We run take-out robots on injection moulding machines and need a small pneumatic three-jaw gripper for round moulded parts.
Each robot has one air line and little space between the open mould halves.

1. Parts: round, 35 to 45 mm in diameter, centred as they are gripped. The open jaws must clear the largest part by 2 mm all round.
2. Payload: 0.25 kg at 6 bar, lifted at 2 g, with a holding margin of at least 2.
3. Air: one 6 x 4 mm hose from a 3/2 valve, 6 bar normal, 8 bar at most. With the valve off, the gripper must release the part by itself.
4. Speed: open and close within 0.25 s each.
5. Mounting: our 10 mm bracket with one 12.5 mm hole, clamped by an M12 x 1.5 nut.
6. Signal: one 24 V robot input, for an NPN output. With the valve on, it must tell a held part from a missed one. A broken lead must read as a miss.
7. Size: inside an 80 mm circle when open and 125 mm long in any position, hose connection included, signal lead excepted. Mass under 120 g.
8. Surroundings: air up to 50 °C, parts up to 80 °C and still easily marked.
9. Duty: one grip every 20 s, round the clock. Greasing no more than once a year.
10. Volume and cost: 1,000 a year, at a manufacturing cost of about 80 euros each.

---

**What the pads must do**

At a 2 g lift a 0.25 kg part pulls with 0.25 x 3 x 9.81 = 7.4 N. I take 0.6 for the friction of dry silicone. A margin of 2 then asks for 7.4 x 2 / (3 x 0.6) = 8.2 N at each pad. The largest part needs an opening of 49 mm.

**Swinging fingers, not sliding jaws**

Parallel jaws would grip flatter. But the part is held about 40 mm below the guides, and a slide inside so slim a body is about 12 mm long. A 10 N grip puts 10 x 40 / 12 = 33 N on each end of it. At friction 0.15 that drags with 10 N, as much as the grip itself. Fingers on pins lose far less, so I let them swing.

**One piston and a cone**

Three radial pistons could push the fingers directly. Each would need a bore of nearly 10 mm and its own seal, and nothing would link the fingers, so the part would not be centred. One axial piston with a cone moves all three together and costs one bore and one seal.

The cone has a 60 degree included angle and runs down between the fingers' tails. It spreads them, and the legs close. A nose sliding on it at friction 0.15 would lose at least 1 - 0.5 / (0.5 + 0.15 x 0.87) = 21% of the push, so each tail carries a 7 mm roller.

The pins sit 10.8 mm from the axis. A 5 mm stroke swings each finger 19 degrees, from 4 outward to 15 inward. The pads' narrowest circle is 50.7 mm open. Closed empty, the tips leave 27 mm.

**Sizing the bore**

A 35 mm part stops the piston at 3.4 mm. There the return spring takes 19 N, the finger springs 4 N and the seal about 6 N. The pads move 2.56 times as far as the piston.

- A 14 mm bore gives 92 N at 6 bar. Each pad gets (92 - 29) / (3 x 2.56) = 8.2 N, with nothing left for pin friction.
- A 16 mm bore gives 121 N and 12 N at each pad. I expect 10 N after friction. A 45 mm part gets almost the same.

**A hexagon with a job for every face**

The body is 6061-T6 hexagon bar, 26 mm across flats. Three faces take the fingers, two take the screws of the rod guide, and the front face takes the switch. A die casting would still need its bore, thread and slots machined, and at 1,000 a year its tool would eat into the 80 euros. Sawn bar needs no tool and no milling of its flats.

The stem is one piece with the body. At 8 N m the nut pulls with about 8 / (0.2 x 0.012) = 3.3 kN, which is 52 MPa in the stem's 10 mm neck with its 4.2 mm passage.

The polished bore ends 0.7 mm above the finger windows. Below it the throat opens to 17 mm, so the seal passes the window edges untouched at assembly.

**Piston, rod and guide**

The anodised piston carries one O-ring and is pressed onto the rod's spigot. Air and return spring push the two together, so they need no thread. The rod is guided by its 16.92 mm rim in the throat and its 3.92 mm shank in the guide.

The rod is case-hardened 16MnCr5, ground where it runs. The rollers are hardened 100Cr6. On a 35 mm part at 6 bar each carries (121 - 19 - 6) / (3 x 0.5) = 64 N. Their rims are hollow, with a 9.5 mm radius that hugs the cone. I estimate 1100 MPa of contact pressure on a 35 mm part and less than 1500 MPa on a 45 mm part.

The turned and milled guide closes the body from below, stops the cone and seats all four springs. At 8 bar its two M2.5 screws share at most 161 N.

**Fingers and pads**

The fingers are milled from 7075-T6. At 8 bar a pad presses with up to 17 N. That bends the narrow top of the leg at 17 x 24.5 / (5.5 x 3.7² / 6) = 33 MPa, and the 4 mm crank about as much. The stronger alloy is for the roller pin's press fit, which puts about 175 MPa round its eye.

Warm, soft parts call for silicone pads. They are moulded with pimples, and with studs that pull through the leg, so a worn pad changes without glue or screws.

**Opening without air**

With one hose, springs must open the jaws. The return spring gives 12 N open and 22 N closed, against 6 N of seal drag. A small spring behind each heel holds the roller on the cone. Both kinds are coiled from stainless wire.

A 0.4 mm choke in the turned brass hose barb slows the closing stroke. I estimate 0.025 s to close and 0.15 s to open.

**Knowing that a part is there**

A switch on a finger would need a moving lead. Instead a ring magnet rides on the piston, and a bought 4 mm cylinder switch lies in a groove across the front face. A laser-cut brass washer keeps the steel cone off the magnet.

An empty grip carries the piston 1.6 mm past its place on a 35 mm part. I estimate 4 mT at the switch on that part and 1.8 mT empty. The switch drops out at 2.4 mT. It is on when open or holding and off after a miss, so a broken lead also reads as a miss. Its lead leaves sideways, and the hose goes on top.

**Assembly and service**

1. Seal, magnet and washer go on the piston, and the rod is pressed in. The greased stack goes up the bore.
2. The return spring and guide follow. Two lugs in their notches turn the guide's slots to the fingers. Its screws get thread locker.
3. Each finger gets its roller and pad, goes in over its spring, and is pinned.
4. Nut, gasket, barb and switch go on last. The switch is slid along its groove and set with a 35 mm gauge.

Cone, rollers and pivots are greased again through the windows.

**Check against the brief**

1. Parts: met for 35 to 45 mm, with 2.8 mm clear all round. Centring is to be tested.
2. Payload: margin 3 x 0.6 x 10 / 7.4 = 2.4 by calculation; to be tested.
3. Air: met, with one 6 x 4 hose. At 8 bar the bore's thinnest wall, 1 mm behind the switch groove, sees 0.8 x 8 / 1 = 6.4 MPa, and the guide's screws 161 / (2 x 3.4) = 24 MPa. Release: at the end of opening the return spring still has 12 N against 6 N of seal drag, by estimate; to be tested. The cone does not lock, so a part also drops if the air fails. The fitting instructions must therefore call for a check valve in the robot's air supply, ahead of the 3/2 valve, and for the robot's guard to cover the part's path. How long the check valve keeps a part held is to be tested before release.
4. Speed: 0.025 s and 0.15 s estimated; to be tested.
5. Mounting: met. The 12 mm stem passes the 12.5 mm hole, and bracket and nut take 10 + 5 = 15 mm of its 22 mm.
6. Signal: the logic meets it; the fields are to be tested. The gap from 1.8 to 2.4 mT is narrow, so each switch needs setting.
7. Size: met, 69 mm across when open and 111 mm long at its longest, closed empty. Mass is about 100 g by estimate.
8. Surroundings: silicone suits 80 °C and the nitrile seal 50 °C; the switch's temperature range and marking of the parts are to be tested.
9. Duty: 1.6 million grips a year against a planned greasing interval of two million; to be tested. Run dry, I expect only 6 N at each pad and a margin of 1.5. That is under the 2 asked, so if the grease doesn't last a year, fingers and rollers need dry-running bushes.
10. Cost: not costed, so the 80 euros stay open until the made pieces are priced at 1,000 a year. One cylinder, bar stock, three identical fingers and bought pins, seal and switch serve it.

One more weak spot: with the jaws open, only about 2 mm of the shank is in the guide. Its side load and wear have to be worked out before release. More hold would take a shallower spring well and a shorter spring, as the closed shank already ends flush with the guide.

design.py (build123d, millimetres) builds the pieces and their assembly, and ends with product, the parts list, where each made piece names the folder of its shop programs. Its other words: bodies: what moves as one, the first standing still; joins: how the copies of a body hold; joints: a tree, each at 0 in the pose drawn; stops: copies that meet at the end of a range; followers: pushed along until they touch; springs: their two ends; cables: drawn only; order: each copy with the way it comes from, and how far; show: about six seconds of the product at work; stands: false if it is held, hung or bolted down; mounted: what a wall, door or bench holds; comes_out: pulls right out; part_of: the larger machine; yearly: how many are made in a year; spec: the ratings, loads, sizes and flows of such a product; drives: what moves each axis; tools: tool points with their payload.

FILE: design.py
"""Single-acting three-jaw air gripper. Air drives a cone down between the fingers' tails and closes the legs; springs open them."""
from math import asin, atan2, cos, degrees, hypot, radians, sin, sqrt, tan

from build123d import *


# Layout. Heights named _Z count up from the body's shoulder; _R is a distance from the stem's axis.
SHOULDER = 69.4                     # over the floor
FINGER_WAYS = (90, 210, 330)        # rear, front left, front right
SCREW_WAYS = (30, 150)              # the two plain rear faces
PIVOT_R, PIVOT_Z = 10.8, -30
LEAN = 4                            # of the open legs, outward
STROKE = 5
PART_D = 35                         # the part that this size is rated for
LEAD_IN = 0.3
SPOT_ANGLE, DRILL_ANGLE = 118, 140

# Body
BODY_AF, BODY_L, CORNER_D, FOOT_CHAMFER = 26, 42, 29.7, 2.5
STEM_D, STEM_PITCH, STEM_L = 12, 1.5, 22            # ISO 261 M12 x 1.5, for a 12.5 hole in the bracket
STEM_NECK_D, STEM_NECK_L, STEM_ROOT = 10, 3.5, 0.5
PORT_D, PORT_PITCH, PORT_DEPTH = 5, 0.8, 9          # M5 air port
PASSAGE_D = PORT_D - PORT_PITCH
BORE_D, BORE_TOP_Z, BORE_L = 16, -2, 7.8            # polished to Ra 0.4 after anodising, like the throat
THROAT_D, THROAT_TAPER = 17, 1                      # guides the cone's rim, and lets the seal pass the windows untouched
RECESS_D, FLANGE_T = 19, 1.5
NOTCH_W, NOTCH_H, NOTCH_ROUND = 3.15, 2.8, 1.2      # for the guide's lugs
WINDOW_D, WINDOW_Z, SLOT_W = 10, -15.5, 5.7
PIN_D, PIN_L, PIN_UNDER = 2.5, 16, 0.03             # hardened hinge pin, ground d8; the body is reamed to its size
KNURL_D, KNURL_L = 2.51, 4                          # its straight knurl, 2.6 over the crests, drawn at the mean diameter
PIN_PLAY = 0.03                                     # bores that run on pins are reamed so much over size
PIN_SPOT_D, PIN_SPOT_AT = 3, 7.8                    # spot face at the end where the pin goes in
GROOVE_D, GROOVE_MOUTH, GROOVE_DEPTH, GROOVE_Z = 4.2, 3.2, 1.9, -7      # C-slot for a 4 mm cylinder switch
SCREW_D, SCREW_PITCH, SCREW_L, SCREW_Z = 2.5, 0.45, 6, -33              # ISO 4762 M2.5
SCREW_HEAD_D, SCREW_KEY, SCREW_SOCKET = 4.5, 2, 1.3
SCREW_HOLE_D, SCREW_SINK_D, SCREW_SINK = 2.7, 5, 2.7

# Finger: x outward and z up from its pivot
FINGER_W = 5.5
TAIL_IN, TAIL_OUT, TAIL_KNEE, TAIL_TOP, TAIL_SLOPE = -2.6, 4.4, 9, 15, 25
CREST_ROUND, HEEL_ROUND, CRANK_ROUND, ELBOW_ROUND, ARMPIT_ROUND = 3, 2.5, 3.5, 3.5, 1.2
ARM_TOP, ARM_T = -9.3, 4
LEG_IN, LEG_T, LEG_W, LEG_TIP = 16.3, 3.7, 9.5, -40.5
TIP_LAND, TIP_BEVEL, LEG_CHAMFER = 1, 25, 0.5
EDGE_BREAK, BREAK_STOP = 0.3, 2.8                   # the soft edges of tail and crank end so far from the wider leg
ARM_UNDER, LEG_OUT = ARM_TOP - ARM_T, LEG_IN + LEG_T
LEG_TOP = ARM_UNDER - ARMPIT_ROUND
NOSE = (-2.2, 9.3)                                  # the roller's centre: pressure angle 47 degrees open, 28 closed
NOSE_ROUND, CHIN, CHIN_ROUND = 3.2, 4.5, 4
BROW, BROW_ROUND = 14.5, 1
FORK_W, FORK_BACK, FORK_SAW_D = 2.5, 3.8, 20
SEAT_D, SEAT_AT, SEAT_DEPTH = 4, -8, 2.5            # pocket for the finger spring
MOUTH_L, MOUTH_AT, MOUTH_DEPTH = 5.4, -8.3, 1.8     # its oblong mouth leaves only the end coils held and swings clear of the rest

# Pad
PAD_L, PAD_T, PAD_CORNER, PAD_EDGE = 25, 2.4, 0.8, 0.5
PAD_AT = LEG_TIP + PAD_L / 2
PIMPLE_D, PIMPLE_H, PIMPLE_PITCHES, PIMPLE_COUNTS = 1.6, 0.5, (2.2, 2.5), (11, 3)
STUD_PITCH, STUD_HEAD_D, STUD_PROUD, STUD_ROUND, STUD_SINK_D = 13, 4.2, 1, 0.9, 5.5
STUD_D, STUD_GRIP, STUD_NIP = 3.5, 1.5, 0.2         # the necks are short by the nip and pull the pad tight
STUD_ENTRY_D = 4.5                                  # countersink that leads the head into the leg
PULL_TAIL_L, PULL_TAIL_TIP_D = 12, 1.8              # each stud is drawn in by a moulded tail, which is then snipped off

# Roller, which idles on the cone
ROLLER_D, ROLLER_W, ROLLER_CHAMFER = 7, 2.3, 0.2
ROLLER_HOLLOW = 9.5                                 # radius across its rim, which hugs the cone: 1100 MPa on the rated part at 6 bar
AXLE_D, AXLE_PRESS = 3, 0.01                        # pressed flush, 175 MPa round the eye; the slot's walls cover its ends at every angle

# Piston, seal, magnet and washer
PISTON_D, PISTON_HEAD, CROWN_D, CROWN_DEPTH = 15.8, 3.6, 11.5, 0.3      # the rod carries it clear of the bore
SEAL_BORE, SEAL_CORD, SEAL_GROOVE_D, SEAL_GROOVE_W = 13, 1.5, 13.35, 1.9    # O-ring 13 x 1.5, squeezed 11% once stretched on
HUB_D, HUB_L = 9.8, 5.5             # longer than magnet and washer, which cling to the cone and are never clamped
MAGNET_D, MAGNET_BORE, MAGNET_T = 15, 10, 3         # poles inside and outside; level with the switch when open
WASHER_BORE, WASHER_T = 10.2, 2.28
PISTON_REAM, PISTON_DRILL, PISTON_DRILL_D = 5, 5.6, 5.8
PISTON_L = PISTON_HEAD + HUB_L

# Cone rod, guided at its rim and its shank, each with 0.055 of play in the anodised bore
CONE_D, CONE_ANGLE, SHANK_D, ROD_ROOT = 16.92, 30, 3.92, 0.2
SPIGOT_D, SPIGOT_L, SPIGOT_PRESS = 6, 4.2, 0.015    # H7/p6 in the piston; air and spring both push the two together

# Rod guide
GUIDE_D, GUIDE_L, FLANGE_D, GUIDE_HOLE_D = 16.9, 17, 18.8, 4
WELL_D, WELL_DEPTH = 7.4, 9.6
GUIDE_SLOT_W, GUIDE_SLOT_R, GUIDE_SEAT_R = 6.4, 4.6, 3.4
SEAT_SINK_D, SEAT_SINK_ANGLE = 5, 120                       # the spring seats lie level with the fingers' pockets at mid swing
LUG_W, LUG_D, LUG_RELIEF_D, LUG_RELIEF_R = 3, 21, 2, 9.2

# Springs
RETURN_WIRE, RETURN_D, RETURN_COILS, RETURN_FREE = 0.8, 7, 7.5, 20.5    # 12 N open, 22 N closed; the greased seal drags 6 N
OPENER_WIRE, OPENER_D, OPENER_COILS, OPENER_FREE = 0.35, 3.5, 8, 11.5   # 2 N open, 3.3 N closed; the three add 4 N at the piston

# Hose barb for 6 x 4 tube, with its gasket
BARB_AF, BARB_HEX_T, BARB_L, BARB_BORE = 8, 2.5, 10.5, 2.2
BARB_NECK_D, BARB_CREST_D, BARB_TIP_D = 4.5, 5.2, 3.6
BARB_CRESTS, BARB_RAMP, BARB_LAND = (3, 7), 2.5, 0.5
BARB_STUD_L, BARB_RELIEF_D, BARB_RELIEF = 8, 3.9, 1.3
CHOKE_D, CHOKE_L = 0.4, 1.2                                 # at 6 bar the jaws close in 0.025 s and open in 0.15 s
GASKET_D, GASKET_BORE, GASKET_T, GASKET_EDGE = 9.6, 5.1, 2, 0.6

# Mounting nut, which clamps the robot's bracket against the shoulder
NUT_AF, NUT_T, NUT_Z, NUT_TURN = 17, 5, 11.3, 38
HEX_BEVEL = 30

# Switch: x along the groove, -y out of it
SWITCH_D, SWITCH_FROM, SWITCH_TO, SWITCH_RIB_W, SWITCH_RIB_H = 4, -10.2, 9.3, 3, 2.1
COVER_L, COVER_W, COVER_H, COVER_WALL, COVER_CORNER = 14, 4.2, 1.4, 0.4, 0.8
BOARD_T, CHIP_H = 0.4, 0.5
CHIPS = ((-3.2, 1, 2), (-1.5, 0.8, 1.6), (5.5, 2.9, 1.6))   # place, length, width
LAMP_AT, LAMP_D, LAMP_PROUD = 0.6, 2.4, 0.3
LOCK_AT, LOCK_D, LOCK_PITCH, LOCK_HEAD_D, LOCK_HEAD_T, LOCK_SLOT, LOCK_TURN = -8, 2, 0.4, 3.8, 1.3, 0.6, 40
LOCK_L = 4.6
# The board in view carries lamp and output stage. The sensor is potted in the barrel, on the groove's axis at x = 4.5, and reads along it
# Magnet and steel cone give it 10 mT open, 4 mT on the rated part and 1.8 mT closed empty; it turns on at 2.8 and off at 2.4.
# So it is on when open or holding a part of 32 or more, and off after a missed grip. Slid toward the middle, it drops out sooner.
LEAD_D, LEAD_END, LEAD_RISE = 3, 37, 7                      # the 2 m lead to the robot's input is drawn only this far

# What follows from these
GROOVE_R = BODY_AF / 2 - GROOVE_DEPTH
SWITCH_R = GROOVE_R + (sqrt(GROOVE_D**2 - GROOVE_MOUTH**2) - sqrt(SWITCH_D**2 - GROOVE_MOUTH**2)) / 2     # jacked against the lips
ROD_Z = BORE_TOP_Z - PISTON_L
GUIDE_TOP_Z = GUIDE_L - BODY_L
STOP_FACE = GUIDE_TOP_Z + STROKE - ROD_Z
ROD_END = STROKE - BODY_L - ROD_Z
RETURN_L = WELL_DEPTH + STROKE


def opened(x, z, swing=0):
    """Radius and height of a point of the finger, open or swung in by so many degrees."""
    lean = radians(LEAN - swing)
    return PIVOT_R + x * cos(lean) - z * sin(lean), PIVOT_Z + x * sin(lean) + z * cos(lean)


ROLLER_R, ROLLER_Z = opened(*NOSE)
NOSE_ARM = hypot(*NOSE)
NOSE_ANGLE = atan2(-NOSE[0], NOSE[1]) + radians(LEAN + CONE_ANGLE)
SWING = degrees(NOSE_ANGLE - asin(sin(NOSE_ANGLE) - STROKE * sin(radians(CONE_ANGLE)) / NOSE_ARM))
SEAT_R, SEAT_Z = opened(TAIL_IN + SEAT_DEPTH, SEAT_AT)[0], opened(TAIL_IN + SEAT_DEPTH, SEAT_AT, SWING / 2)[1]
OPENER_L = SEAT_R - GUIDE_SEAT_R - OPENER_D / 2 * tan(radians(LEAN))
CONE_APEX = ROLLER_Z - ROD_Z + ROLLER_D / 2 / sin(radians(CONE_ANGLE)) - ROLLER_R / tan(radians(CONE_ANGLE))
STOP_D = 2 * (STOP_FACE - CONE_APEX) * tan(radians(CONE_ANGLE))
LAST_PIMPLE = (LEG_IN - PAD_T - PIMPLE_H, PAD_AT - PIMPLE_PITCHES[0] * (PIMPLE_COUNTS[0] - 1) / 2)
PART_SWING = radians(LEAN) + atan2(LAST_PIMPLE[0], -LAST_PIMPLE[1]) - asin((PART_D / 2 - PIVOT_R) / hypot(*LAST_PIMPLE))
PART_STROKE = NOSE_ARM * (sin(NOSE_ANGLE) - sin(NOSE_ANGLE - PART_SWING)) / sin(radians(CONE_ANGLE))


def cone_at(d):
    """Height on the rod at which its cone is d across."""
    return CONE_APEX + d / 2 / tan(radians(CONE_ANGLE))


def point_of(d, angle):
    """Length of a drill's point."""
    return d / 2 / tan(radians(angle / 2))


def across_corners(flats):
    return flats / cos(radians(30))


def radial(way, r, z):
    """The plane that looks outward at that angle, r from the axis; its y is up."""
    return Plane(Rot(0, 0, way) * Plane.YZ.offset(r).location * Pos(0, z))


def corners(sketch, *points):
    """The sketch's corners at these points."""
    return [sketch.vertices().sort_by_distance((*point, 0))[0] for point in points]


def lying_in(plane, edges):
    return [edge for edge in edges if all(plane.contains(edge @ t, 1e-4) for t in (0, 0.5, 1))]


UP = (Align.CENTER, Align.CENTER, Align.MIN)
DOWN = (Align.CENTER, Align.CENTER, Align.MAX)

# Turned outlines, as (radius, height)
STEM_CHAMFER = (STEM_D - STEM_NECK_D) / 2
STEM = [(STEM_NECK_D / 2, STEM_L), (STEM_D / 2, STEM_L - STEM_CHAMFER), (STEM_D / 2, STEM_NECK_L + STEM_CHAMFER),
        (STEM_NECK_D / 2, STEM_NECK_L), (STEM_NECK_D / 2, 0)]
CYLINDER = [(RECESS_D / 2 + LEAD_IN, -BODY_L), (RECESS_D / 2, LEAD_IN - BODY_L), (RECESS_D / 2, FLANGE_T - BODY_L),
            (THROAT_D / 2 + LEAD_IN, FLANGE_T - BODY_L), (THROAT_D / 2, FLANGE_T + LEAD_IN - BODY_L),
            (THROAT_D / 2, BORE_TOP_Z - BORE_L - THROAT_TAPER), (BORE_D / 2, BORE_TOP_Z - BORE_L), (BORE_D / 2, BORE_TOP_Z)]
LOW_CREST, HIGH_CREST = (BARB_HEX_T + at for at in BARB_CRESTS)
CREST_BACK = (BARB_CREST_D - BARB_NECK_D) / 2
NIPPLE = [(BARB_TIP_D / 2, BARB_HEX_T + BARB_L), (BARB_CREST_D / 2, HIGH_CREST + BARB_LAND), (BARB_CREST_D / 2, HIGH_CREST),
          (BARB_NECK_D / 2, HIGH_CREST - CREST_BACK), (BARB_NECK_D / 2, LOW_CREST + BARB_RAMP), (BARB_CREST_D / 2, LOW_CREST + BARB_LAND),
          (BARB_CREST_D / 2, LOW_CREST), (BARB_NECK_D / 2, LOW_CREST - CREST_BACK), (BARB_NECK_D / 2, BARB_HEX_T)]
BARB_CHAMFER = (PORT_D - BARB_RELIEF_D) / 2


def make_body():
    with BuildPart() as body:
        with BuildSketch():
            RegularPolygon(BODY_AF / 2, 6, major_radius=False)
        extrude(amount=-BODY_L)
        chamfer(body.edges().group_by(Axis.Z)[0], FOOT_CHAMFER)
        chamfer(body.edges().group_by(Axis.Z)[-1], LEAD_IN)
        Cylinder(CORNER_D / 2, BODY_L, rotation=(0, 0, 30), align=DOWN, mode=Mode.INTERSECT)
        # Stem
        with BuildSketch(Plane.XZ) as stem:
            Polygon((0, STEM_L), *STEM, (STEM_D / 2, 0), (STEM_D / 2, BORE_TOP_Z), (0, BORE_TOP_Z), align=None)
            fillet(corners(stem, STEM[-1]), STEM_ROOT)
        revolve(axis=Axis.Z)
        # Cylinder, air passage and port
        with BuildSketch(Plane.XZ):
            Polygon((0, -BODY_L), *CYLINDER, (0, BORE_TOP_Z), align=None)
        revolve(axis=Axis.Z, mode=Mode.SUBTRACT)
        with Locations((0, 0, STEM_L)):
            Hole(PASSAGE_D / 2)
            CounterSinkHole(PORT_D / 2, PORT_D / 2 + LEAD_IN, PORT_DEPTH, 90)
        # A window and a slot for each finger
        for way in FINGER_WAYS:
            with BuildSketch(radial(way, 0, WINDOW_Z)):
                Circle(WINDOW_D / 2)
                Rectangle(SLOT_W, BODY_L, align=(Align.CENTER, Align.MAX))
            extrude(amount=BODY_AF, mode=Mode.SUBTRACT)
            chamfer(lying_in(radial(way, BODY_AF / 2, 0), body.edges(Select.NEW)), LEAD_IN)
        # Pivot holes
        for way in FINGER_WAYS:
            with Locations(Rot(0, 0, way) * Pos(PIVOT_R, -PIN_SPOT_AT, PIVOT_Z) * Rot(90, 0, 0)):
                CounterSinkHole((PIN_D - PIN_UNDER) / 2, PIN_SPOT_D / 2, BODY_AF, SPOT_ANGLE)
                Cylinder(PIN_SPOT_D / 2, PIN_SPOT_D, align=UP, mode=Mode.SUBTRACT)
        # Switch groove with chamfered lips
        with BuildSketch(Plane.YZ):
            with Locations((-GROOVE_R, GROOVE_Z)):
                Circle(GROOVE_D / 2)
                Rectangle(GROOVE_D, GROOVE_MOUTH, align=(Align.MAX, Align.CENTER))
        extrude(amount=BODY_AF, both=True, mode=Mode.SUBTRACT)
        with BuildSketch(Plane.YZ):
            with Locations((-BODY_AF / 2, GROOVE_Z)):
                RegularPolygon(GROOVE_MOUTH / 2 + LEAD_IN, 4)
        extrude(amount=BODY_AF, both=True, mode=Mode.SUBTRACT)
        # Holes for the guide's screws
        with Locations(*[radial(way, BODY_AF / 2, SCREW_Z) for way in SCREW_WAYS]):
            CounterBoreHole(SCREW_HOLE_D / 2, SCREW_SINK_D / 2, SCREW_SINK, BODY_AF / 2)
        # Notches that clock the guide
        with BuildSketch(*[radial(way, 0, -BODY_L) for way in SCREW_WAYS]):
            RectangleRounded(NOTCH_W, 2 * NOTCH_H, NOTCH_ROUND)
            RegularPolygon(NOTCH_W / 2 + LEAD_IN, 4)
        extrude(amount=BODY_AF, mode=Mode.SUBTRACT)
    return body.part


def finger_outline():
    """The finger seen from the side: nose, tail, crank and leg."""
    crest = (TAIL_OUT - (TAIL_TOP - TAIL_KNEE) * tan(radians(TAIL_SLOPE)), TAIL_TOP)
    brow, chin, heel, armpit = (NOSE[0], BROW), (TAIL_IN, CHIN), (TAIL_IN, ARM_UNDER), (LEG_IN, ARM_UNDER)
    toe = [(LEG_IN, LEG_TIP), (LEG_IN + TIP_LAND, LEG_TIP), (LEG_OUT, LEG_TIP + (LEG_T - TIP_LAND) * tan(radians(TIP_BEVEL)))]
    elbow, crank = (LEG_OUT, ARM_TOP), (TAIL_OUT, ARM_TOP)

    def onto_nose(point, side):
        reach = Vector(point) - Vector(NOSE)
        return Vector(NOSE) + reach.normalized().rotate(Axis.Z, side * (90 - degrees(asin(NOSE_ROUND / reach.length)))) * NOSE_ROUND

    with BuildSketch() as outline:
        with BuildLine():
            bridge, jaw = onto_nose(brow, 1), onto_nose(chin, -1)
            Polyline(jaw, chin, heel, armpit, *toe, elbow, crank, (TAIL_OUT, TAIL_KNEE), crest, brow, bridge)
            TangentArc(bridge, jaw, tangent=bridge - Vector(brow))
        make_face()
        for corner, radius in ((chin, CHIN_ROUND), (heel, HEEL_ROUND), (armpit, ARMPIT_ROUND), (elbow, ELBOW_ROUND),
                               (crank, CRANK_ROUND), (crest, CREST_ROUND), (brow, BROW_ROUND)):
            fillet(corners(outline, corner), radius)
    return outline.sketch


def make_finger():
    outline = finger_outline()
    with BuildPart() as finger:
        # Tail and crank, with broken edges
        extrude(Plane.XZ * outline, amount=FINGER_W / 2, both=True)
        chamfer(finger.faces().filter_by(Axis.Y).edges(), EDGE_BREAK)
        # The leg is wider, and the edges next to it stay square
        for beyond, width in ((BREAK_STOP, FINGER_W), (0, LEG_W)):
            with BuildSketch(Plane.XZ):
                add(outline)
                with Locations((LEG_IN - BREAK_STOP, LEG_TOP + beyond)):
                    Rectangle(LEG_OUT, -LEG_TIP, align=(Align.MIN, Align.MAX), mode=Mode.INTERSECT)
            extrude(amount=width / 2, both=True)
        chamfer(finger.edges().filter_by(Axis.Z).group_by(Axis.X)[-1].group_by(SortBy.LENGTH)[-1], LEG_CHAMFER)
        # Pivot and roller pin
        with Locations(Plane.XZ.offset(FINGER_W / 2)):
            CounterSinkHole((PIN_D + PIN_PLAY) / 2, PIN_D / 2 + LEAD_IN, LEG_W, 90)
            with Locations(NOSE):
                CounterSinkHole((AXLE_D - AXLE_PRESS) / 2, AXLE_D / 2 + LEAD_IN, LEG_W, 90)
        # Sawn fork for the roller
        with Locations(Plane.XZ * Pos(*NOSE) * Pos(FORK_BACK - FORK_SAW_D / 2, 0)):
            Cylinder(FORK_SAW_D / 2, FORK_W, mode=Mode.SUBTRACT)
        # Spring pocket and its mouth
        with BuildSketch(radial(180, -TAIL_IN, MOUTH_AT)):
            SlotOverall(MOUTH_L, SEAT_D, rotation=90)
        extrude(amount=-MOUTH_DEPTH, mode=Mode.SUBTRACT)
        with BuildSketch(radial(180, -TAIL_IN, MOUTH_AT)):
            SlotOverall(MOUTH_L + 2 * LEAD_IN, SEAT_D + 2 * LEAD_IN, rotation=90)
        extrude(amount=-MOUTH_DEPTH / 2, taper=45, mode=Mode.SUBTRACT)
        with Locations(radial(180, -TAIL_IN - MOUTH_DEPTH, SEAT_AT)):
            Cylinder(SEAT_D / 2, SEAT_DEPTH - MOUTH_DEPTH, align=DOWN, mode=Mode.SUBTRACT)
        # Holes for the pad's studs
        with Locations(radial(0, LEG_OUT, PAD_AT)):
            with GridLocations(0, STUD_PITCH, 1, 2):
                Hole(STUD_SINK_D / 2, LEG_T - STUD_GRIP)
        with Locations(radial(180, -LEG_IN, PAD_AT)):
            with GridLocations(0, STUD_PITCH, 1, 2):
                CounterSinkHole(STUD_D / 2, STUD_ENTRY_D / 2, LEG_T, 90)
    return finger.part


def make_pad():
    """As fitted, with its pull tails snipped off."""
    dome = (PIMPLE_D**2 / 4 + PIMPLE_H**2) / (2 * PIMPLE_H)
    neck = STUD_GRIP - STUD_NIP
    with BuildPart() as pad:
        with BuildSketch():
            RectangleRounded(PAD_L, LEG_W, PAD_CORNER)
        extrude(amount=PAD_T)
        fillet(pad.edges().group_by(Axis.Z)[-1], PAD_EDGE)
        with Locations((0, 0, PAD_T + PIMPLE_H - dome)):
            with GridLocations(*PIMPLE_PITCHES, *PIMPLE_COUNTS):
                Sphere(dome)
        # Pull-through studs
        with GridLocations(STUD_PITCH, 0, 2, 1):
            Cylinder(STUD_D / 2, neck, align=DOWN)
            with Locations((0, 0, -neck)):
                Cylinder(STUD_HEAD_D / 2, LEG_T + STUD_PROUD - neck, align=DOWN)
        fillet(pad.edges().group_by(Axis.Z)[0], STUD_ROUND)
    return pad.part


def make_roller():
    with BuildPart() as roller:
        with BuildSketch(Plane.XZ) as half:
            with Locations(((AXLE_D + PIN_PLAY) / 2, 0)):
                Rectangle(ROLLER_D / 2, ROLLER_W, align=(Align.MIN, Align.CENTER))
            with Locations((ROLLER_D / 2 + ROLLER_HOLLOW, 0)):
                Circle(ROLLER_HOLLOW, mode=Mode.SUBTRACT)
            chamfer(half.vertices(), ROLLER_CHAMFER)
        revolve(axis=Axis.Z)
    return roller.part


def make_piston():
    """Its crown is at z = 0."""
    with BuildPart() as piston:
        Cylinder(PISTON_D / 2, PISTON_HEAD, align=DOWN)
        chamfer(piston.edges().filter_by(GeomType.CIRCLE), LEAD_IN)
        Cylinder(HUB_D / 2, PISTON_L, align=DOWN)
        chamfer(piston.edges().group_by(Axis.Z)[0], LEAD_IN)
        with BuildSketch(Plane.XY.offset(-PISTON_HEAD / 2)):
            Circle(BORE_D / 2)
            Circle(SEAL_GROOVE_D / 2, mode=Mode.SUBTRACT)
        extrude(amount=SEAL_GROOVE_W / 2, both=True, mode=Mode.SUBTRACT)
        # The sunk crown stays open to the air when the rim rests on the bore's end
        Hole(CROWN_D / 2, CROWN_DEPTH)
        # Blind seat for the rod's spigot
        with Locations(Plane((0, 0, -PISTON_L), z_dir=(0, 0, -1))):
            CounterSinkHole(SPIGOT_D / 2, SPIGOT_D / 2 + LEAD_IN, PISTON_REAM, 90)
            Hole(PISTON_DRILL_D / 2, PISTON_DRILL)
    return piston.part


def make_cone_rod():
    """The face that bears on the piston is at z = 0. The cone's small end carries the spring and stops on the guide."""
    spigot = (SPIGOT_D + SPIGOT_PRESS) / 2
    roots = [(SHANK_D / 2, STOP_FACE), (spigot, 0)]
    ends = [(SHANK_D / 2, ROD_END), (CONE_D / 2, 0), (spigot, SPIGOT_L)]
    with BuildPart() as rod:
        with BuildSketch(Plane.XZ) as half:
            Polygon((0, ROD_END), ends[0], roots[0], (STOP_D / 2, STOP_FACE), (CONE_D / 2, cone_at(CONE_D)), ends[1], roots[1], ends[2],
                    (0, SPIGOT_L), align=None)
            fillet(corners(half, *roots), ROD_ROOT)
            chamfer(corners(half, *ends), LEAD_IN)
        revolve(axis=Axis.Z)
    return rod.part


def make_rod_guide():
    """Closes the body from below: it guides and stops the rod, and seats all four springs."""
    with BuildPart() as guide:
        # Flange and lugs, with the cutter's relief at their roots
        with BuildSketch():
            Circle(FLANGE_D / 2)
            with Locations(*[Rot(0, 0, way) * Pos(LUG_RELIEF_R, 0) for way in SCREW_WAYS]):
                Rectangle(LUG_W, LUG_W)
                with GridLocations(0, LUG_W + LUG_RELIEF_D, 1, 2):
                    Circle(LUG_RELIEF_D / 2, mode=Mode.SUBTRACT)
            Circle(LUG_D / 2, mode=Mode.INTERSECT)
        extrude(amount=FLANGE_T)
        Cylinder(GUIDE_D / 2, GUIDE_L, align=UP)
        chamfer(guide.edges().group_by(Axis.Z)[-1], LEAD_IN)
        with Locations((0, 0, GUIDE_L)):
            CounterSinkHole(WELL_D / 2, WELL_D / 2 + LEAD_IN, WELL_DEPTH, 90)
        with Locations((0, 0, GUIDE_L - WELL_DEPTH)):
            CounterSinkHole(GUIDE_HOLE_D / 2, GUIDE_HOLE_D / 2 + LEAD_IN, GUIDE_L, 90)
        with PolarLocations(GUIDE_SLOT_R, len(FINGER_WAYS), FINGER_WAYS[0]):
            Box(FLANGE_D, GUIDE_SLOT_W, GUIDE_L, align=(Align.MIN, Align.CENTER, Align.MIN), mode=Mode.SUBTRACT)
        with Locations(*[radial(way, GUIDE_SLOT_R, BODY_L + SEAT_Z) for way in FINGER_WAYS]):
            CounterSinkHole(SEAT_D / 2, SEAT_SINK_D / 2, GUIDE_SLOT_R - GUIDE_SEAT_R, SEAT_SINK_ANGLE)
        with Locations(*[radial(way, GUIDE_D / 2, BODY_L + SCREW_Z) for way in SCREW_WAYS]):
            Hole(SCREW_D / 2, GUIDE_D / 2)
    return guide.part


def bevelled_hexagon(flats, height):
    """Hexagon bar with its corners turned off at both ends."""
    corner = across_corners(flats) / 2
    drop = (corner - flats / 2) * tan(radians(HEX_BEVEL))
    with BuildPart() as bar:
        with BuildSketch():
            RegularPolygon(corner, 6)
        extrude(amount=height)
        with BuildSketch(Plane.XZ):
            Polygon((flats / 2, 0), (2 * corner - flats / 2, 0), (2 * corner - flats / 2, 2 * drop), align=None)
            mirror(about=Plane.XZ.offset(-height / 2))
        revolve(axis=Axis.Z, mode=Mode.SUBTRACT)
    return bar.part


def make_hose_barb():
    """The face that bears on the gasket is at z = 0."""
    hexagon = bevelled_hexagon(BARB_AF, BARB_HEX_T)
    with BuildPart() as barb:
        add(hexagon)
        with BuildSketch(Plane.XZ) as half:
            Polygon((0, BARB_HEX_T + BARB_L), *NIPPLE, (BARB_RELIEF_D / 2, 0), (BARB_RELIEF_D / 2, -BARB_RELIEF), (PORT_D / 2, -BARB_RELIEF),
                    (PORT_D / 2, -BARB_STUD_L), (0, -BARB_STUD_L), align=None)
            chamfer(corners(half, (PORT_D / 2, -BARB_STUD_L)), BARB_CHAMFER)
        revolve(axis=Axis.Z)
        with Locations((0, 0, CHOKE_L - BARB_STUD_L)):
            Cylinder(BARB_BORE / 2, BARB_STUD_L + BARB_HEX_T + BARB_L, align=UP, mode=Mode.SUBTRACT)
            CounterSinkHole(CHOKE_D / 2, BARB_BORE / 2, BARB_STUD_L, DRILL_ANGLE)
    return barb.part


def ring(outside, bore, height):
    with BuildPart() as tube:
        with BuildSketch():
            Circle(outside / 2)
            Circle(bore / 2, mode=Mode.SUBTRACT)
        extrude(amount=height)
    return tube.part


def make_magnet():
    return ring(MAGNET_D, MAGNET_BORE, MAGNET_T)


def make_magnet_washer():
    """Keeps the steel cone off the magnet."""
    return ring(MAGNET_D, WASHER_BORE, WASHER_T)


def make_return_spring():
    return ring(RETURN_D, RETURN_D - 2 * RETURN_WIRE, RETURN_L)


def make_finger_spring():
    return ring(OPENER_D, OPENER_D - 2 * OPENER_WIRE, OPENER_L)


def make_piston_seal():
    """As stretched into its groove."""
    with BuildPart() as seal:
        Torus((BORE_D + SEAL_GROOVE_D) / 4, SEAL_CORD / 2)
    return seal.part


def make_gasket():
    with BuildPart() as gasket:
        Cylinder(GASKET_D / 2, GASKET_T, align=UP)
        chamfer(gasket.edges().group_by(Axis.Z)[-1], GASKET_EDGE)
        Hole(GASKET_BORE / 2)
    return gasket.part


def make_nut():
    hexagon = bevelled_hexagon(NUT_AF, NUT_T)
    with BuildPart() as nut:
        add(hexagon)
        Hole(STEM_D / 2)
    return nut.part


def dowel(d, length):
    with BuildPart() as pin:
        Cylinder(d / 2, length, align=UP)
        chamfer(pin.edges().filter_by(GeomType.CIRCLE), d / 10)
    return pin.part


def make_pivot_pin():
    plain = dowel(PIN_D - PIN_UNDER, PIN_L)
    with BuildPart() as pin:
        add(plain)
        with Locations((0, 0, PIN_L - KNURL_L)):
            Cylinder(KNURL_D / 2, KNURL_L - LEAD_IN, align=UP)
    return pin.part


def make_roller_pin():
    return dowel(AXLE_D, FINGER_W)


def make_guide_screw():
    with BuildPart() as screw:
        Cylinder(SCREW_HEAD_D / 2, SCREW_D, align=UP)
        Cylinder(SCREW_D / 2, SCREW_L, align=DOWN)
        rims = screw.edges().filter_by(GeomType.CIRCLE).sort_by(Axis.Z)
        chamfer([rims[0], rims[-1]], SCREW_D / 10)
        with BuildSketch(Plane.XY.offset(SCREW_D)):
            RegularPolygon(SCREW_KEY / 2, 6, major_radius=False)
        extrude(amount=-SCREW_SOCKET, mode=Mode.SUBTRACT)
    return screw.part


SWITCH_FACE = Plane.XZ.offset(SWITCH_RIB_H)
COVER_AT = (SWITCH_TO - COVER_L / 2, 0)


def make_switch_case():
    with BuildPart() as case:
        with BuildSketch(Plane.YZ.offset(SWITCH_FROM)):
            Circle(SWITCH_D / 2)
            Rectangle(SWITCH_RIB_H, SWITCH_RIB_W, align=(Align.MAX, Align.CENTER))
        extrude(amount=SWITCH_TO - SWITCH_FROM)
        with Locations(SWITCH_FACE * Pos(LOCK_AT, 0)):
            Hole(LOCK_D / 2)
    return case.part


def make_switch_cover():
    with BuildPart() as cover:
        with BuildSketch(SWITCH_FACE * Pos(*COVER_AT)):
            RectangleRounded(COVER_L, COVER_W, COVER_CORNER)
        extrude(amount=COVER_H)
        fillet(cover.edges().group_by(Axis.Y)[0], COVER_WALL)
        with BuildSketch(SWITCH_FACE * Pos(*COVER_AT)):
            RectangleRounded(COVER_L - 2 * COVER_WALL, COVER_W - 2 * COVER_WALL, COVER_CORNER - COVER_WALL)
        extrude(amount=COVER_H - COVER_WALL, mode=Mode.SUBTRACT)
        with Locations(SWITCH_FACE * Pos(LAMP_AT, 0)):
            Hole(LAMP_D / 2)
    return cover.part


def make_switch_board():
    with BuildPart() as board:
        with BuildSketch(SWITCH_FACE * Pos(*COVER_AT)):
            RectangleRounded(COVER_L - 2 * COVER_WALL, COVER_W - 2 * COVER_WALL, COVER_CORNER - COVER_WALL)
        extrude(amount=BOARD_T)
        with BuildSketch(SWITCH_FACE.offset(BOARD_T)):
            for at, length, width in CHIPS:
                with Locations((at, 0)):
                    Rectangle(length, width)
        extrude(amount=CHIP_H)
    return board.part


def make_switch_lamp():
    with BuildPart() as lamp:
        with BuildSketch(SWITCH_FACE.offset(BOARD_T) * Pos(LAMP_AT, 0)):
            Circle(LAMP_D / 2)
        extrude(amount=COVER_H + LAMP_PROUD - BOARD_T)
        fillet(lamp.edges().group_by(Axis.Y)[0], LAMP_PROUD)
    return lamp.part


def make_switch_screw():
    """Its round tip, at z = 0, bears on the groove's floor."""
    with BuildPart() as screw:
        Cylinder(LOCK_D / 2, LOCK_L, align=UP)
        fillet(screw.edges().group_by(Axis.Z)[0], 2 * LOCK_PITCH)
        with Locations((0, 0, LOCK_L)):
            Cylinder(LOCK_HEAD_D / 2, LOCK_HEAD_T, align=UP)
        fillet(screw.edges().group_by(Axis.Z)[-1], LEAD_IN)
        with Locations((0, 0, LOCK_L + LOCK_HEAD_T)):
            Box(2 * LOCK_HEAD_D, LOCK_SLOT, LOCK_SLOT, align=DOWN, mode=Mode.SUBTRACT)
    return screw.part


def on_axis(z):
    return Pos(0, 0, SHOULDER + z)


def outward(way):
    return [cos(radians(way)), sin(radians(way)), 0]


def spot(way, r, z):
    return [r * cos(radians(way)), r * sin(radians(way)), SHOULDER + z]


FINGER_PLACES = [Rot(0, 0, way) * Pos(PIVOT_R, 0, SHOULDER + PIVOT_Z) * Rot(0, -LEAN, 0) for way in FINGER_WAYS]
SWITCH_PLACE = on_axis(GROOVE_Z) * Pos(0, -SWITCH_R, 0)
CROSSWISE = Rot(90, 0, 0)

if __name__ == "__main__":
    finger, pad, roller, finger_spring = make_finger(), make_pad(), make_roller(), make_finger_spring()
    pivot_pin, roller_pin, guide_screw = make_pivot_pin(), make_roller_pin(), make_guide_screw()
    assembly = Compound(children=[
        on_axis(0) * make_body(),  # Body-1
        on_axis(NUT_Z) * Rot(0, 0, NUT_TURN) * make_nut(),  # Nut-1
        on_axis(STEM_L) * make_gasket(),  # Gasket-1
        on_axis(STEM_L + GASKET_T) * make_hose_barb(),  # Hose barb-1
        on_axis(BORE_TOP_Z) * make_piston(),  # Piston-1
        on_axis(BORE_TOP_Z - PISTON_HEAD / 2) * make_piston_seal(),  # Piston seal-1
        on_axis(ROD_Z + WASHER_T) * make_magnet(),  # Magnet-1
        on_axis(ROD_Z) * make_magnet_washer(),  # Magnet washer-1
        on_axis(ROD_Z) * make_cone_rod(),  # Cone rod-1
        on_axis(GUIDE_TOP_Z - WELL_DEPTH) * make_return_spring(),  # Return spring-1
        on_axis(-BODY_L) * make_rod_guide(),  # Rod guide-1
        *[radial(way, BODY_AF / 2 - SCREW_SINK, SHOULDER + SCREW_Z).location * guide_screw for way in SCREW_WAYS],  # Guide screw
        *[place * finger for place in FINGER_PLACES],  # Finger
        *[place * Pos(LEG_IN, 0, PAD_AT) * Rot(0, -90, 0) * pad for place in FINGER_PLACES],  # Pad
        *[place * CROSSWISE * Pos(*NOSE) * roller for place in FINGER_PLACES],  # Roller
        *[place * CROSSWISE * Pos(*NOSE, -FINGER_W / 2) * roller_pin for place in FINGER_PLACES],  # Roller pin
        *[place * CROSSWISE * Pos(0, 0, -PIN_L / 2) * pivot_pin for place in FINGER_PLACES],  # Pivot pin
        *[radial(way, GUIDE_SEAT_R, SHOULDER + SEAT_Z).location * finger_spring for way in FINGER_WAYS],  # Finger spring
        SWITCH_PLACE * make_switch_case(),  # Switch case-1
        SWITCH_PLACE * make_switch_board(),  # Switch board-1
        SWITCH_PLACE * make_switch_lamp(),  # Switch lamp-1
        SWITCH_PLACE * make_switch_cover(),  # Switch cover-1
        on_axis(GROOVE_Z) * Pos(LOCK_AT, GROOVE_D / 2 - GROOVE_R, 0) * CROSSWISE * Rot(0, 0, -LOCK_TURN) * make_switch_screw(),  # Switch screw-1
    ])

FINGERS = list(enumerate(FINGER_WAYS, 1))
ALLOY, ANODISED = "aluminium 6061-T6", "#3c3036 anodised aluminium"
SWITCH = "magnetic cylinder switch for 4 mm C-slot, Hall effect, NPN, 24 V DC 100 mA, with lamp, lock screw and lead"
SWITCH_PARTS = ["Switch case-1", "Switch board-1", "Switch lamp-1", "Switch cover-1", "Switch screw-1"]
LEAD_WAY = [cos(radians(LEAD_RISE)), 0, sin(radians(LEAD_RISE))]
BELOW, ABOVE = [0, 0, -1], [0, 0, 1]


def finger_steps(n, way):
    """A finger gets its pad and roller aside, then goes in over its spring and is pinned."""
    toward_pad = list(-Plane(FINGER_PLACES[n - 1]).x_dir)
    return [{"group": f"finger {n}", "steps": [
                {"put": [f"Finger-{n}"]},
                {"put": [f"Roller-{n}"], "from": outward(way + 180), "travel": 10},
                {"put": [f"Roller pin-{n}"], "from": outward(way - 90), "travel": 10},
                {"put": [f"Pad-{n}"], "from": toward_pad, "travel": 20}]},  # drawn in by its tails
            {"put": [f"Finger spring-{n}"], "from": outward(way), "travel": 20},
            {"put": [f"@finger {n}"], "from": outward(way), "travel": 25},
            {"put": [f"Pivot pin-{n}"], "from": outward(way - 90), "travel": 25}]


product = {
    "name": "Pneumatic three-jaw gripper",
    "yearly": 1000,
    "pieces": {
        "Body": {"folder": "body", "material": ALLOY, "finish": ANODISED, "threads": [
            {"male": True, "d": STEM_D, "pitch": STEM_PITCH, "from": [0, 0, STEM_L], "to": [0, 0, STEM_NECK_L]},
            {"male": False, "d": PORT_D, "pitch": PORT_PITCH, "from": [0, 0, STEM_L], "to": [0, 0, STEM_L - PORT_DEPTH]}]},
        "Finger": {"folder": "finger", "material": "aluminium 7075-T6", "finish": "#4e4446 anodised aluminium"},
        "Pad": {"folder": "pad", "material": "silicone", "finish": "#1c3fc0 rubber"},
        "Roller": {"folder": "roller", "material": "bearing steel 100Cr6", "finish": "blackened steel"},
        "Piston": {"folder": "piston", "material": ALLOY, "finish": "grey anodised aluminium"},
        "Cone rod": {"folder": "cone_rod", "material": "case-hardening steel 16MnCr5", "finish": "blackened steel"},
        "Rod guide": {"folder": "rod_guide", "material": ALLOY, "finish": ANODISED},
        "Magnet washer": {"folder": "magnet_washer", "material": "brass C260", "finish": "brass"},
        "Return spring": {"folder": "return_spring", "material": "stainless steel 304", "finish": "stainless steel"},
        "Finger spring": {"folder": "finger_spring", "material": "stainless steel 304", "finish": "stainless steel"},
        "Hose barb": {"folder": "hose_barb", "material": "brass C360", "finish": "nickel", "threads": [
            {"male": True, "d": PORT_D, "pitch": PORT_PITCH, "from": [0, 0, -BARB_STUD_L], "to": [0, 0, -BARB_RELIEF]}]},
        "Nut": {"bought": f"cylinder mounting nut M{STEM_D} x {STEM_PITCH}, {NUT_AF} across flats, {NUT_T} thick", "material": "steel",
                "finish": "zinc steel", "grams": 5.2, "threads": [
            {"male": False, "d": STEM_D, "pitch": STEM_PITCH, "from": [0, 0, 0], "to": [0, 0, NUT_T]}]},
        "Gasket": {"bought": f"M5 sealing washer {GASKET_BORE} x {GASKET_D} x {GASKET_T}", "material": "PA6", "finish": "#b5505a plastic", "grams": 0.1},
        "Piston seal": {"bought": f"ORING {SEAL_BORE}x{SEAL_CORD}", "material": "rubber NBR", "finish": "black rubber"},
        "Magnet": {"bought": f"sintered neodymium ring magnet {MAGNET_D} x {MAGNET_BORE} x {MAGNET_T}, radially magnetised", "material": "neodymium", "finish": "nickel", "grams": 2.2},
        "Pivot pin": {"bought": f"hardened hinge pin {PIN_D} d8 x {PIN_L}, knurled at one end", "material": "stainless steel 420",
                      "finish": "stainless steel", "grams": 0.6},
        "Roller pin": {"bought": f"flat-ended needle roller {AXLE_D} x {FINGER_W}, hardened and ground", "material": "bearing steel 100Cr6",
                       "finish": "steel", "grams": 0.3},
        "Guide screw": {"bought": f"ISO4762 M{SCREW_D}x{SCREW_L}", "finish": "blackened steel"},
        "Switch case": {"bought": SWITCH, "material": "PA6", "finish": "#3a3236 plastic", "grams": 0.5, "threads": [
            {"male": False, "d": LOCK_D, "pitch": LOCK_PITCH, "from": [LOCK_AT, -SWITCH_RIB_H, 0], "to": [LOCK_AT, SWITCH_D / 2, 0]}]},
        "Switch board": {"bought": SWITCH, "material": "FR4", "finish": "#7a7260 plastic", "grams": 0.1},
        "Switch lamp": {"bought": SWITCH, "material": "PC", "finish": "#ff3018 plastic", "grams": 0.01},
        "Switch cover": {"bought": SWITCH, "material": "PC", "finish": "clear", "grams": 0.05},
        "Switch screw": {"bought": SWITCH, "material": "stainless steel 304", "finish": "stainless steel", "grams": 0.2, "threads": [
            {"male": True, "d": LOCK_D, "pitch": LOCK_PITCH, "from": [0, 0, LOCK_L], "to": [0, 0, 0]}]},
    },
    "bodies": {
        "body": ["Body-1"],
        "nut": ["Nut-1"],
        "piston": ["Piston-1", "Piston seal-1", "Magnet-1", "Magnet washer-1", "Cone rod-1"],
        **{f"finger {n}": [f"Finger-{n}", f"Pad-{n}", f"Roller pin-{n}"] for n, _ in FINGERS},
        **{f"roller {n}": [f"Roller-{n}"] for n, _ in FINGERS},
    },
    # The guide's screws also take thread locker
    "joins": [join for n, _ in FINGERS for join in (
        [f"Pivot pin-{n}", "Body-1", "press"], [f"Roller pin-{n}", f"Finger-{n}", "press"], [f"Pad-{n}", f"Finger-{n}", "snap"])] + [
        ["Cone rod-1", "Piston-1", "press"],
        ["Switch board-1", "Switch case-1", "glue"], ["Switch cover-1", "Switch case-1", "glue"], ["Switch lamp-1", "Switch board-1", "glue"]],
    "joints": [
        {"name": "piston", "type": "slide", "on": "body", "moves": "piston", "at": spot(0, 0, BORE_TOP_Z), "axis": BELOW, "range": [0, STROKE]},
        *[{"name": f"finger {n}", "type": "hinge", "on": "body", "moves": f"finger {n}", "at": spot(way, PIVOT_R, PIVOT_Z),
           "axis": outward(way + 90), "range": [0, SWING]} for n, way in FINGERS],
        *[{"name": f"roller {n}", "type": "hinge", "on": f"finger {n}", "moves": f"roller {n}", "at": spot(way, ROLLER_R, ROLLER_Z),
           "axis": outward(way + 90)} for n, way in FINGERS],
        # The nut runs the whole thread and is tightened to 8 N m on the robot's bracket, which is left out
        {"name": "nut", "type": "screw", "on": "body", "moves": "nut", "at": spot(0, 0, NUT_Z), "axis": ABOVE, "pitch": STEM_PITCH, "comes_out": True,
         "range": [360 * (z - NUT_Z) / STEM_PITCH for z in (0, STEM_L)]},
    ],
    "stops": [{"joint": "piston", "at": 0, "between": ["Piston-1", "Body-1"]},
              {"joint": "piston", "at": STROKE, "between": ["Cone rod-1", "Rod guide-1"]},
              *[{"joint": f"finger {n}", "at": 0, "between": [f"Roller-{n}", "Cone rod-1"]} for n, _ in FINGERS]],
    "followers": [{"joint": f"finger {n}", "between": [f"Roller-{n}", "Cone rod-1"], "toward": -1} for n, _ in FINGERS],
    "springs": [
        {"copy": "Return spring-1", "from": ["body", spot(0, 0, GUIDE_TOP_Z - WELL_DEPTH)], "to": ["piston", spot(0, 0, ROD_Z + STOP_FACE)]},
        *[{"copy": f"Finger spring-{n}", "from": ["body", spot(way, GUIDE_SEAT_R, SEAT_Z)],
           "to": [f"finger {n}", spot(way, GUIDE_SEAT_R + OPENER_L, SEAT_Z)]} for n, way in FINGERS],
    ],
    # The 16 mm bore gives 121 N at 6 bar and 161 N at 8 bar. Less springs, seal and greased pins, each pad's tip presses the rated part
    # with 10 N at 6 bar, 5.5 N at 4 bar and 2.2 N at 2.5 bar. The speed is the mean that the choke lets through at 6 bar.
    "drives": [{"joint": "piston", "by": ["Body-1", "Piston-1"], "rated": 120, "peak": 160, "speed": 240, "brake": False}],
    # The payload holds from 6 bar, with friction 0.6 and a margin of 2.4 in a 2 g lift; it is 0.14 kg at 4 bar and 0.05 kg at 2.5 bar.
    "tools": [{"on": "Pad-1", "at": spot(0, 0, opened(LEG_IN, PAD_AT)[1]), "payload_kg": 0.25}],
    # Air: 2.5 to 8 bar from the robot's 3/2 valve, through 6 x 4 tube to the barb. The stop circuit is the robot's.
    # Rail: 24 V DC, 10 mA, from the robot's I/O to the switch, whose NPN output (100 mA at most) goes to a robot input.
    # One three-core lead, potted in the switch, carries both: brown +24 V, blue 0 V, black signal.
    "cables": [{"d": LEAD_D, "finish": "black rubber", "through": [
        ["body", [SWITCH_TO, -SWITCH_R, SHOULDER + GROOVE_Z], LEAD_WAY],
        ["body", [LEAD_END, -SWITCH_R, SHOULDER + GROOVE_Z + (LEAD_END - SWITCH_TO) * tan(radians(LEAD_RISE))], LEAD_WAY]]}],
    # Bore, throat, seal, cone, shank, rollers, both kinds of pin and the slots are greased as they go in, with NLGI 2 lithium and PTFE grease.
    # Cone, rollers and pivots are greased again through the windows every two million grips.
    "order": [
        {"put": ["Body-1"]},
        {"group": "piston", "steps": [
            {"put": ["Piston-1"]},
            {"put": ["Piston seal-1"], "from": ABOVE, "travel": 10},  # stretched over the crown
            {"put": ["Magnet-1"], "from": BELOW, "travel": 10},
            {"put": ["Magnet washer-1"], "from": BELOW, "travel": 10},
            {"put": ["Cone rod-1"], "from": BELOW, "travel": 15}]},  # pressed to its shoulder
        {"put": ["@piston"], "from": BELOW, "travel": 50},
        {"put": ["Return spring-1"], "from": BELOW, "travel": 30},
        {"put": ["Rod guide-1"], "from": BELOW, "travel": 25},
        *[{"put": [f"Guide screw-{n}"], "from": outward(way), "travel": 15} for n, way in enumerate(SCREW_WAYS, 1)],
        *[step for n, way in FINGERS for step in finger_steps(n, way)],
        {"put": ["Nut-1"], "from": ABOVE, "travel": 20},
        {"put": ["Gasket-1"], "from": ABOVE, "travel": 10},
        {"put": ["Hose barb-1"], "from": ABOVE, "travel": 15},
        {"put": SWITCH_PARTS, "from": [1, 0, 0], "travel": 30},
    ],
    "show": [{"light": True, "seconds": 0.5}, {"move": {"piston": PART_STROKE}, "seconds": 0.8}, {"move": {"piston": PART_STROKE}, "seconds": 0.8},
             {"move": {"piston": 0}, "seconds": 0.8}, {"move": {"piston": STROKE}, "seconds": 1.1}, {"light": False, "seconds": 0.8},
             {"move": {"piston": PART_STROKE}, "seconds": 0.3}, {"light": True, "seconds": 0.1}, {"move": {"piston": 0}, "seconds": 0.8}],
    "stands": False,
    "mounted": ["Body-1"],
    "part_of": "take-out robot of an injection moulding machine",
    "spec": {
        "grams": 100,
        "volts": 24,
        "mates": [["Body-1", f"M{STEM_D}x{STEM_PITCH}"]],
        "work": [{"drive": "piston", "by": "fluid", "out": f"finger {n}", "travel": 19, "newtons": 840, "rated": 120} for n, _ in FINGERS],
        "loads": [{"in": "Body-1", "bar": 8},
                  *[{"on": f"Pad-{n}", "newtons": 25, "way": outward(way), "at": spot(way, *opened(LEG_IN - PAD_T, PAD_AT))} for n, way in FINGERS]],
        "flows": [{"of": "air", "bar": 8, "in": spot(0, 0, STEM_L + GASKET_T + BARB_HEX_T + BARB_L - 1),
                   "out": spot(0, 0, BORE_TOP_Z - CROWN_DEPTH / 2), "bore": CHOKE_D}],
    },
}
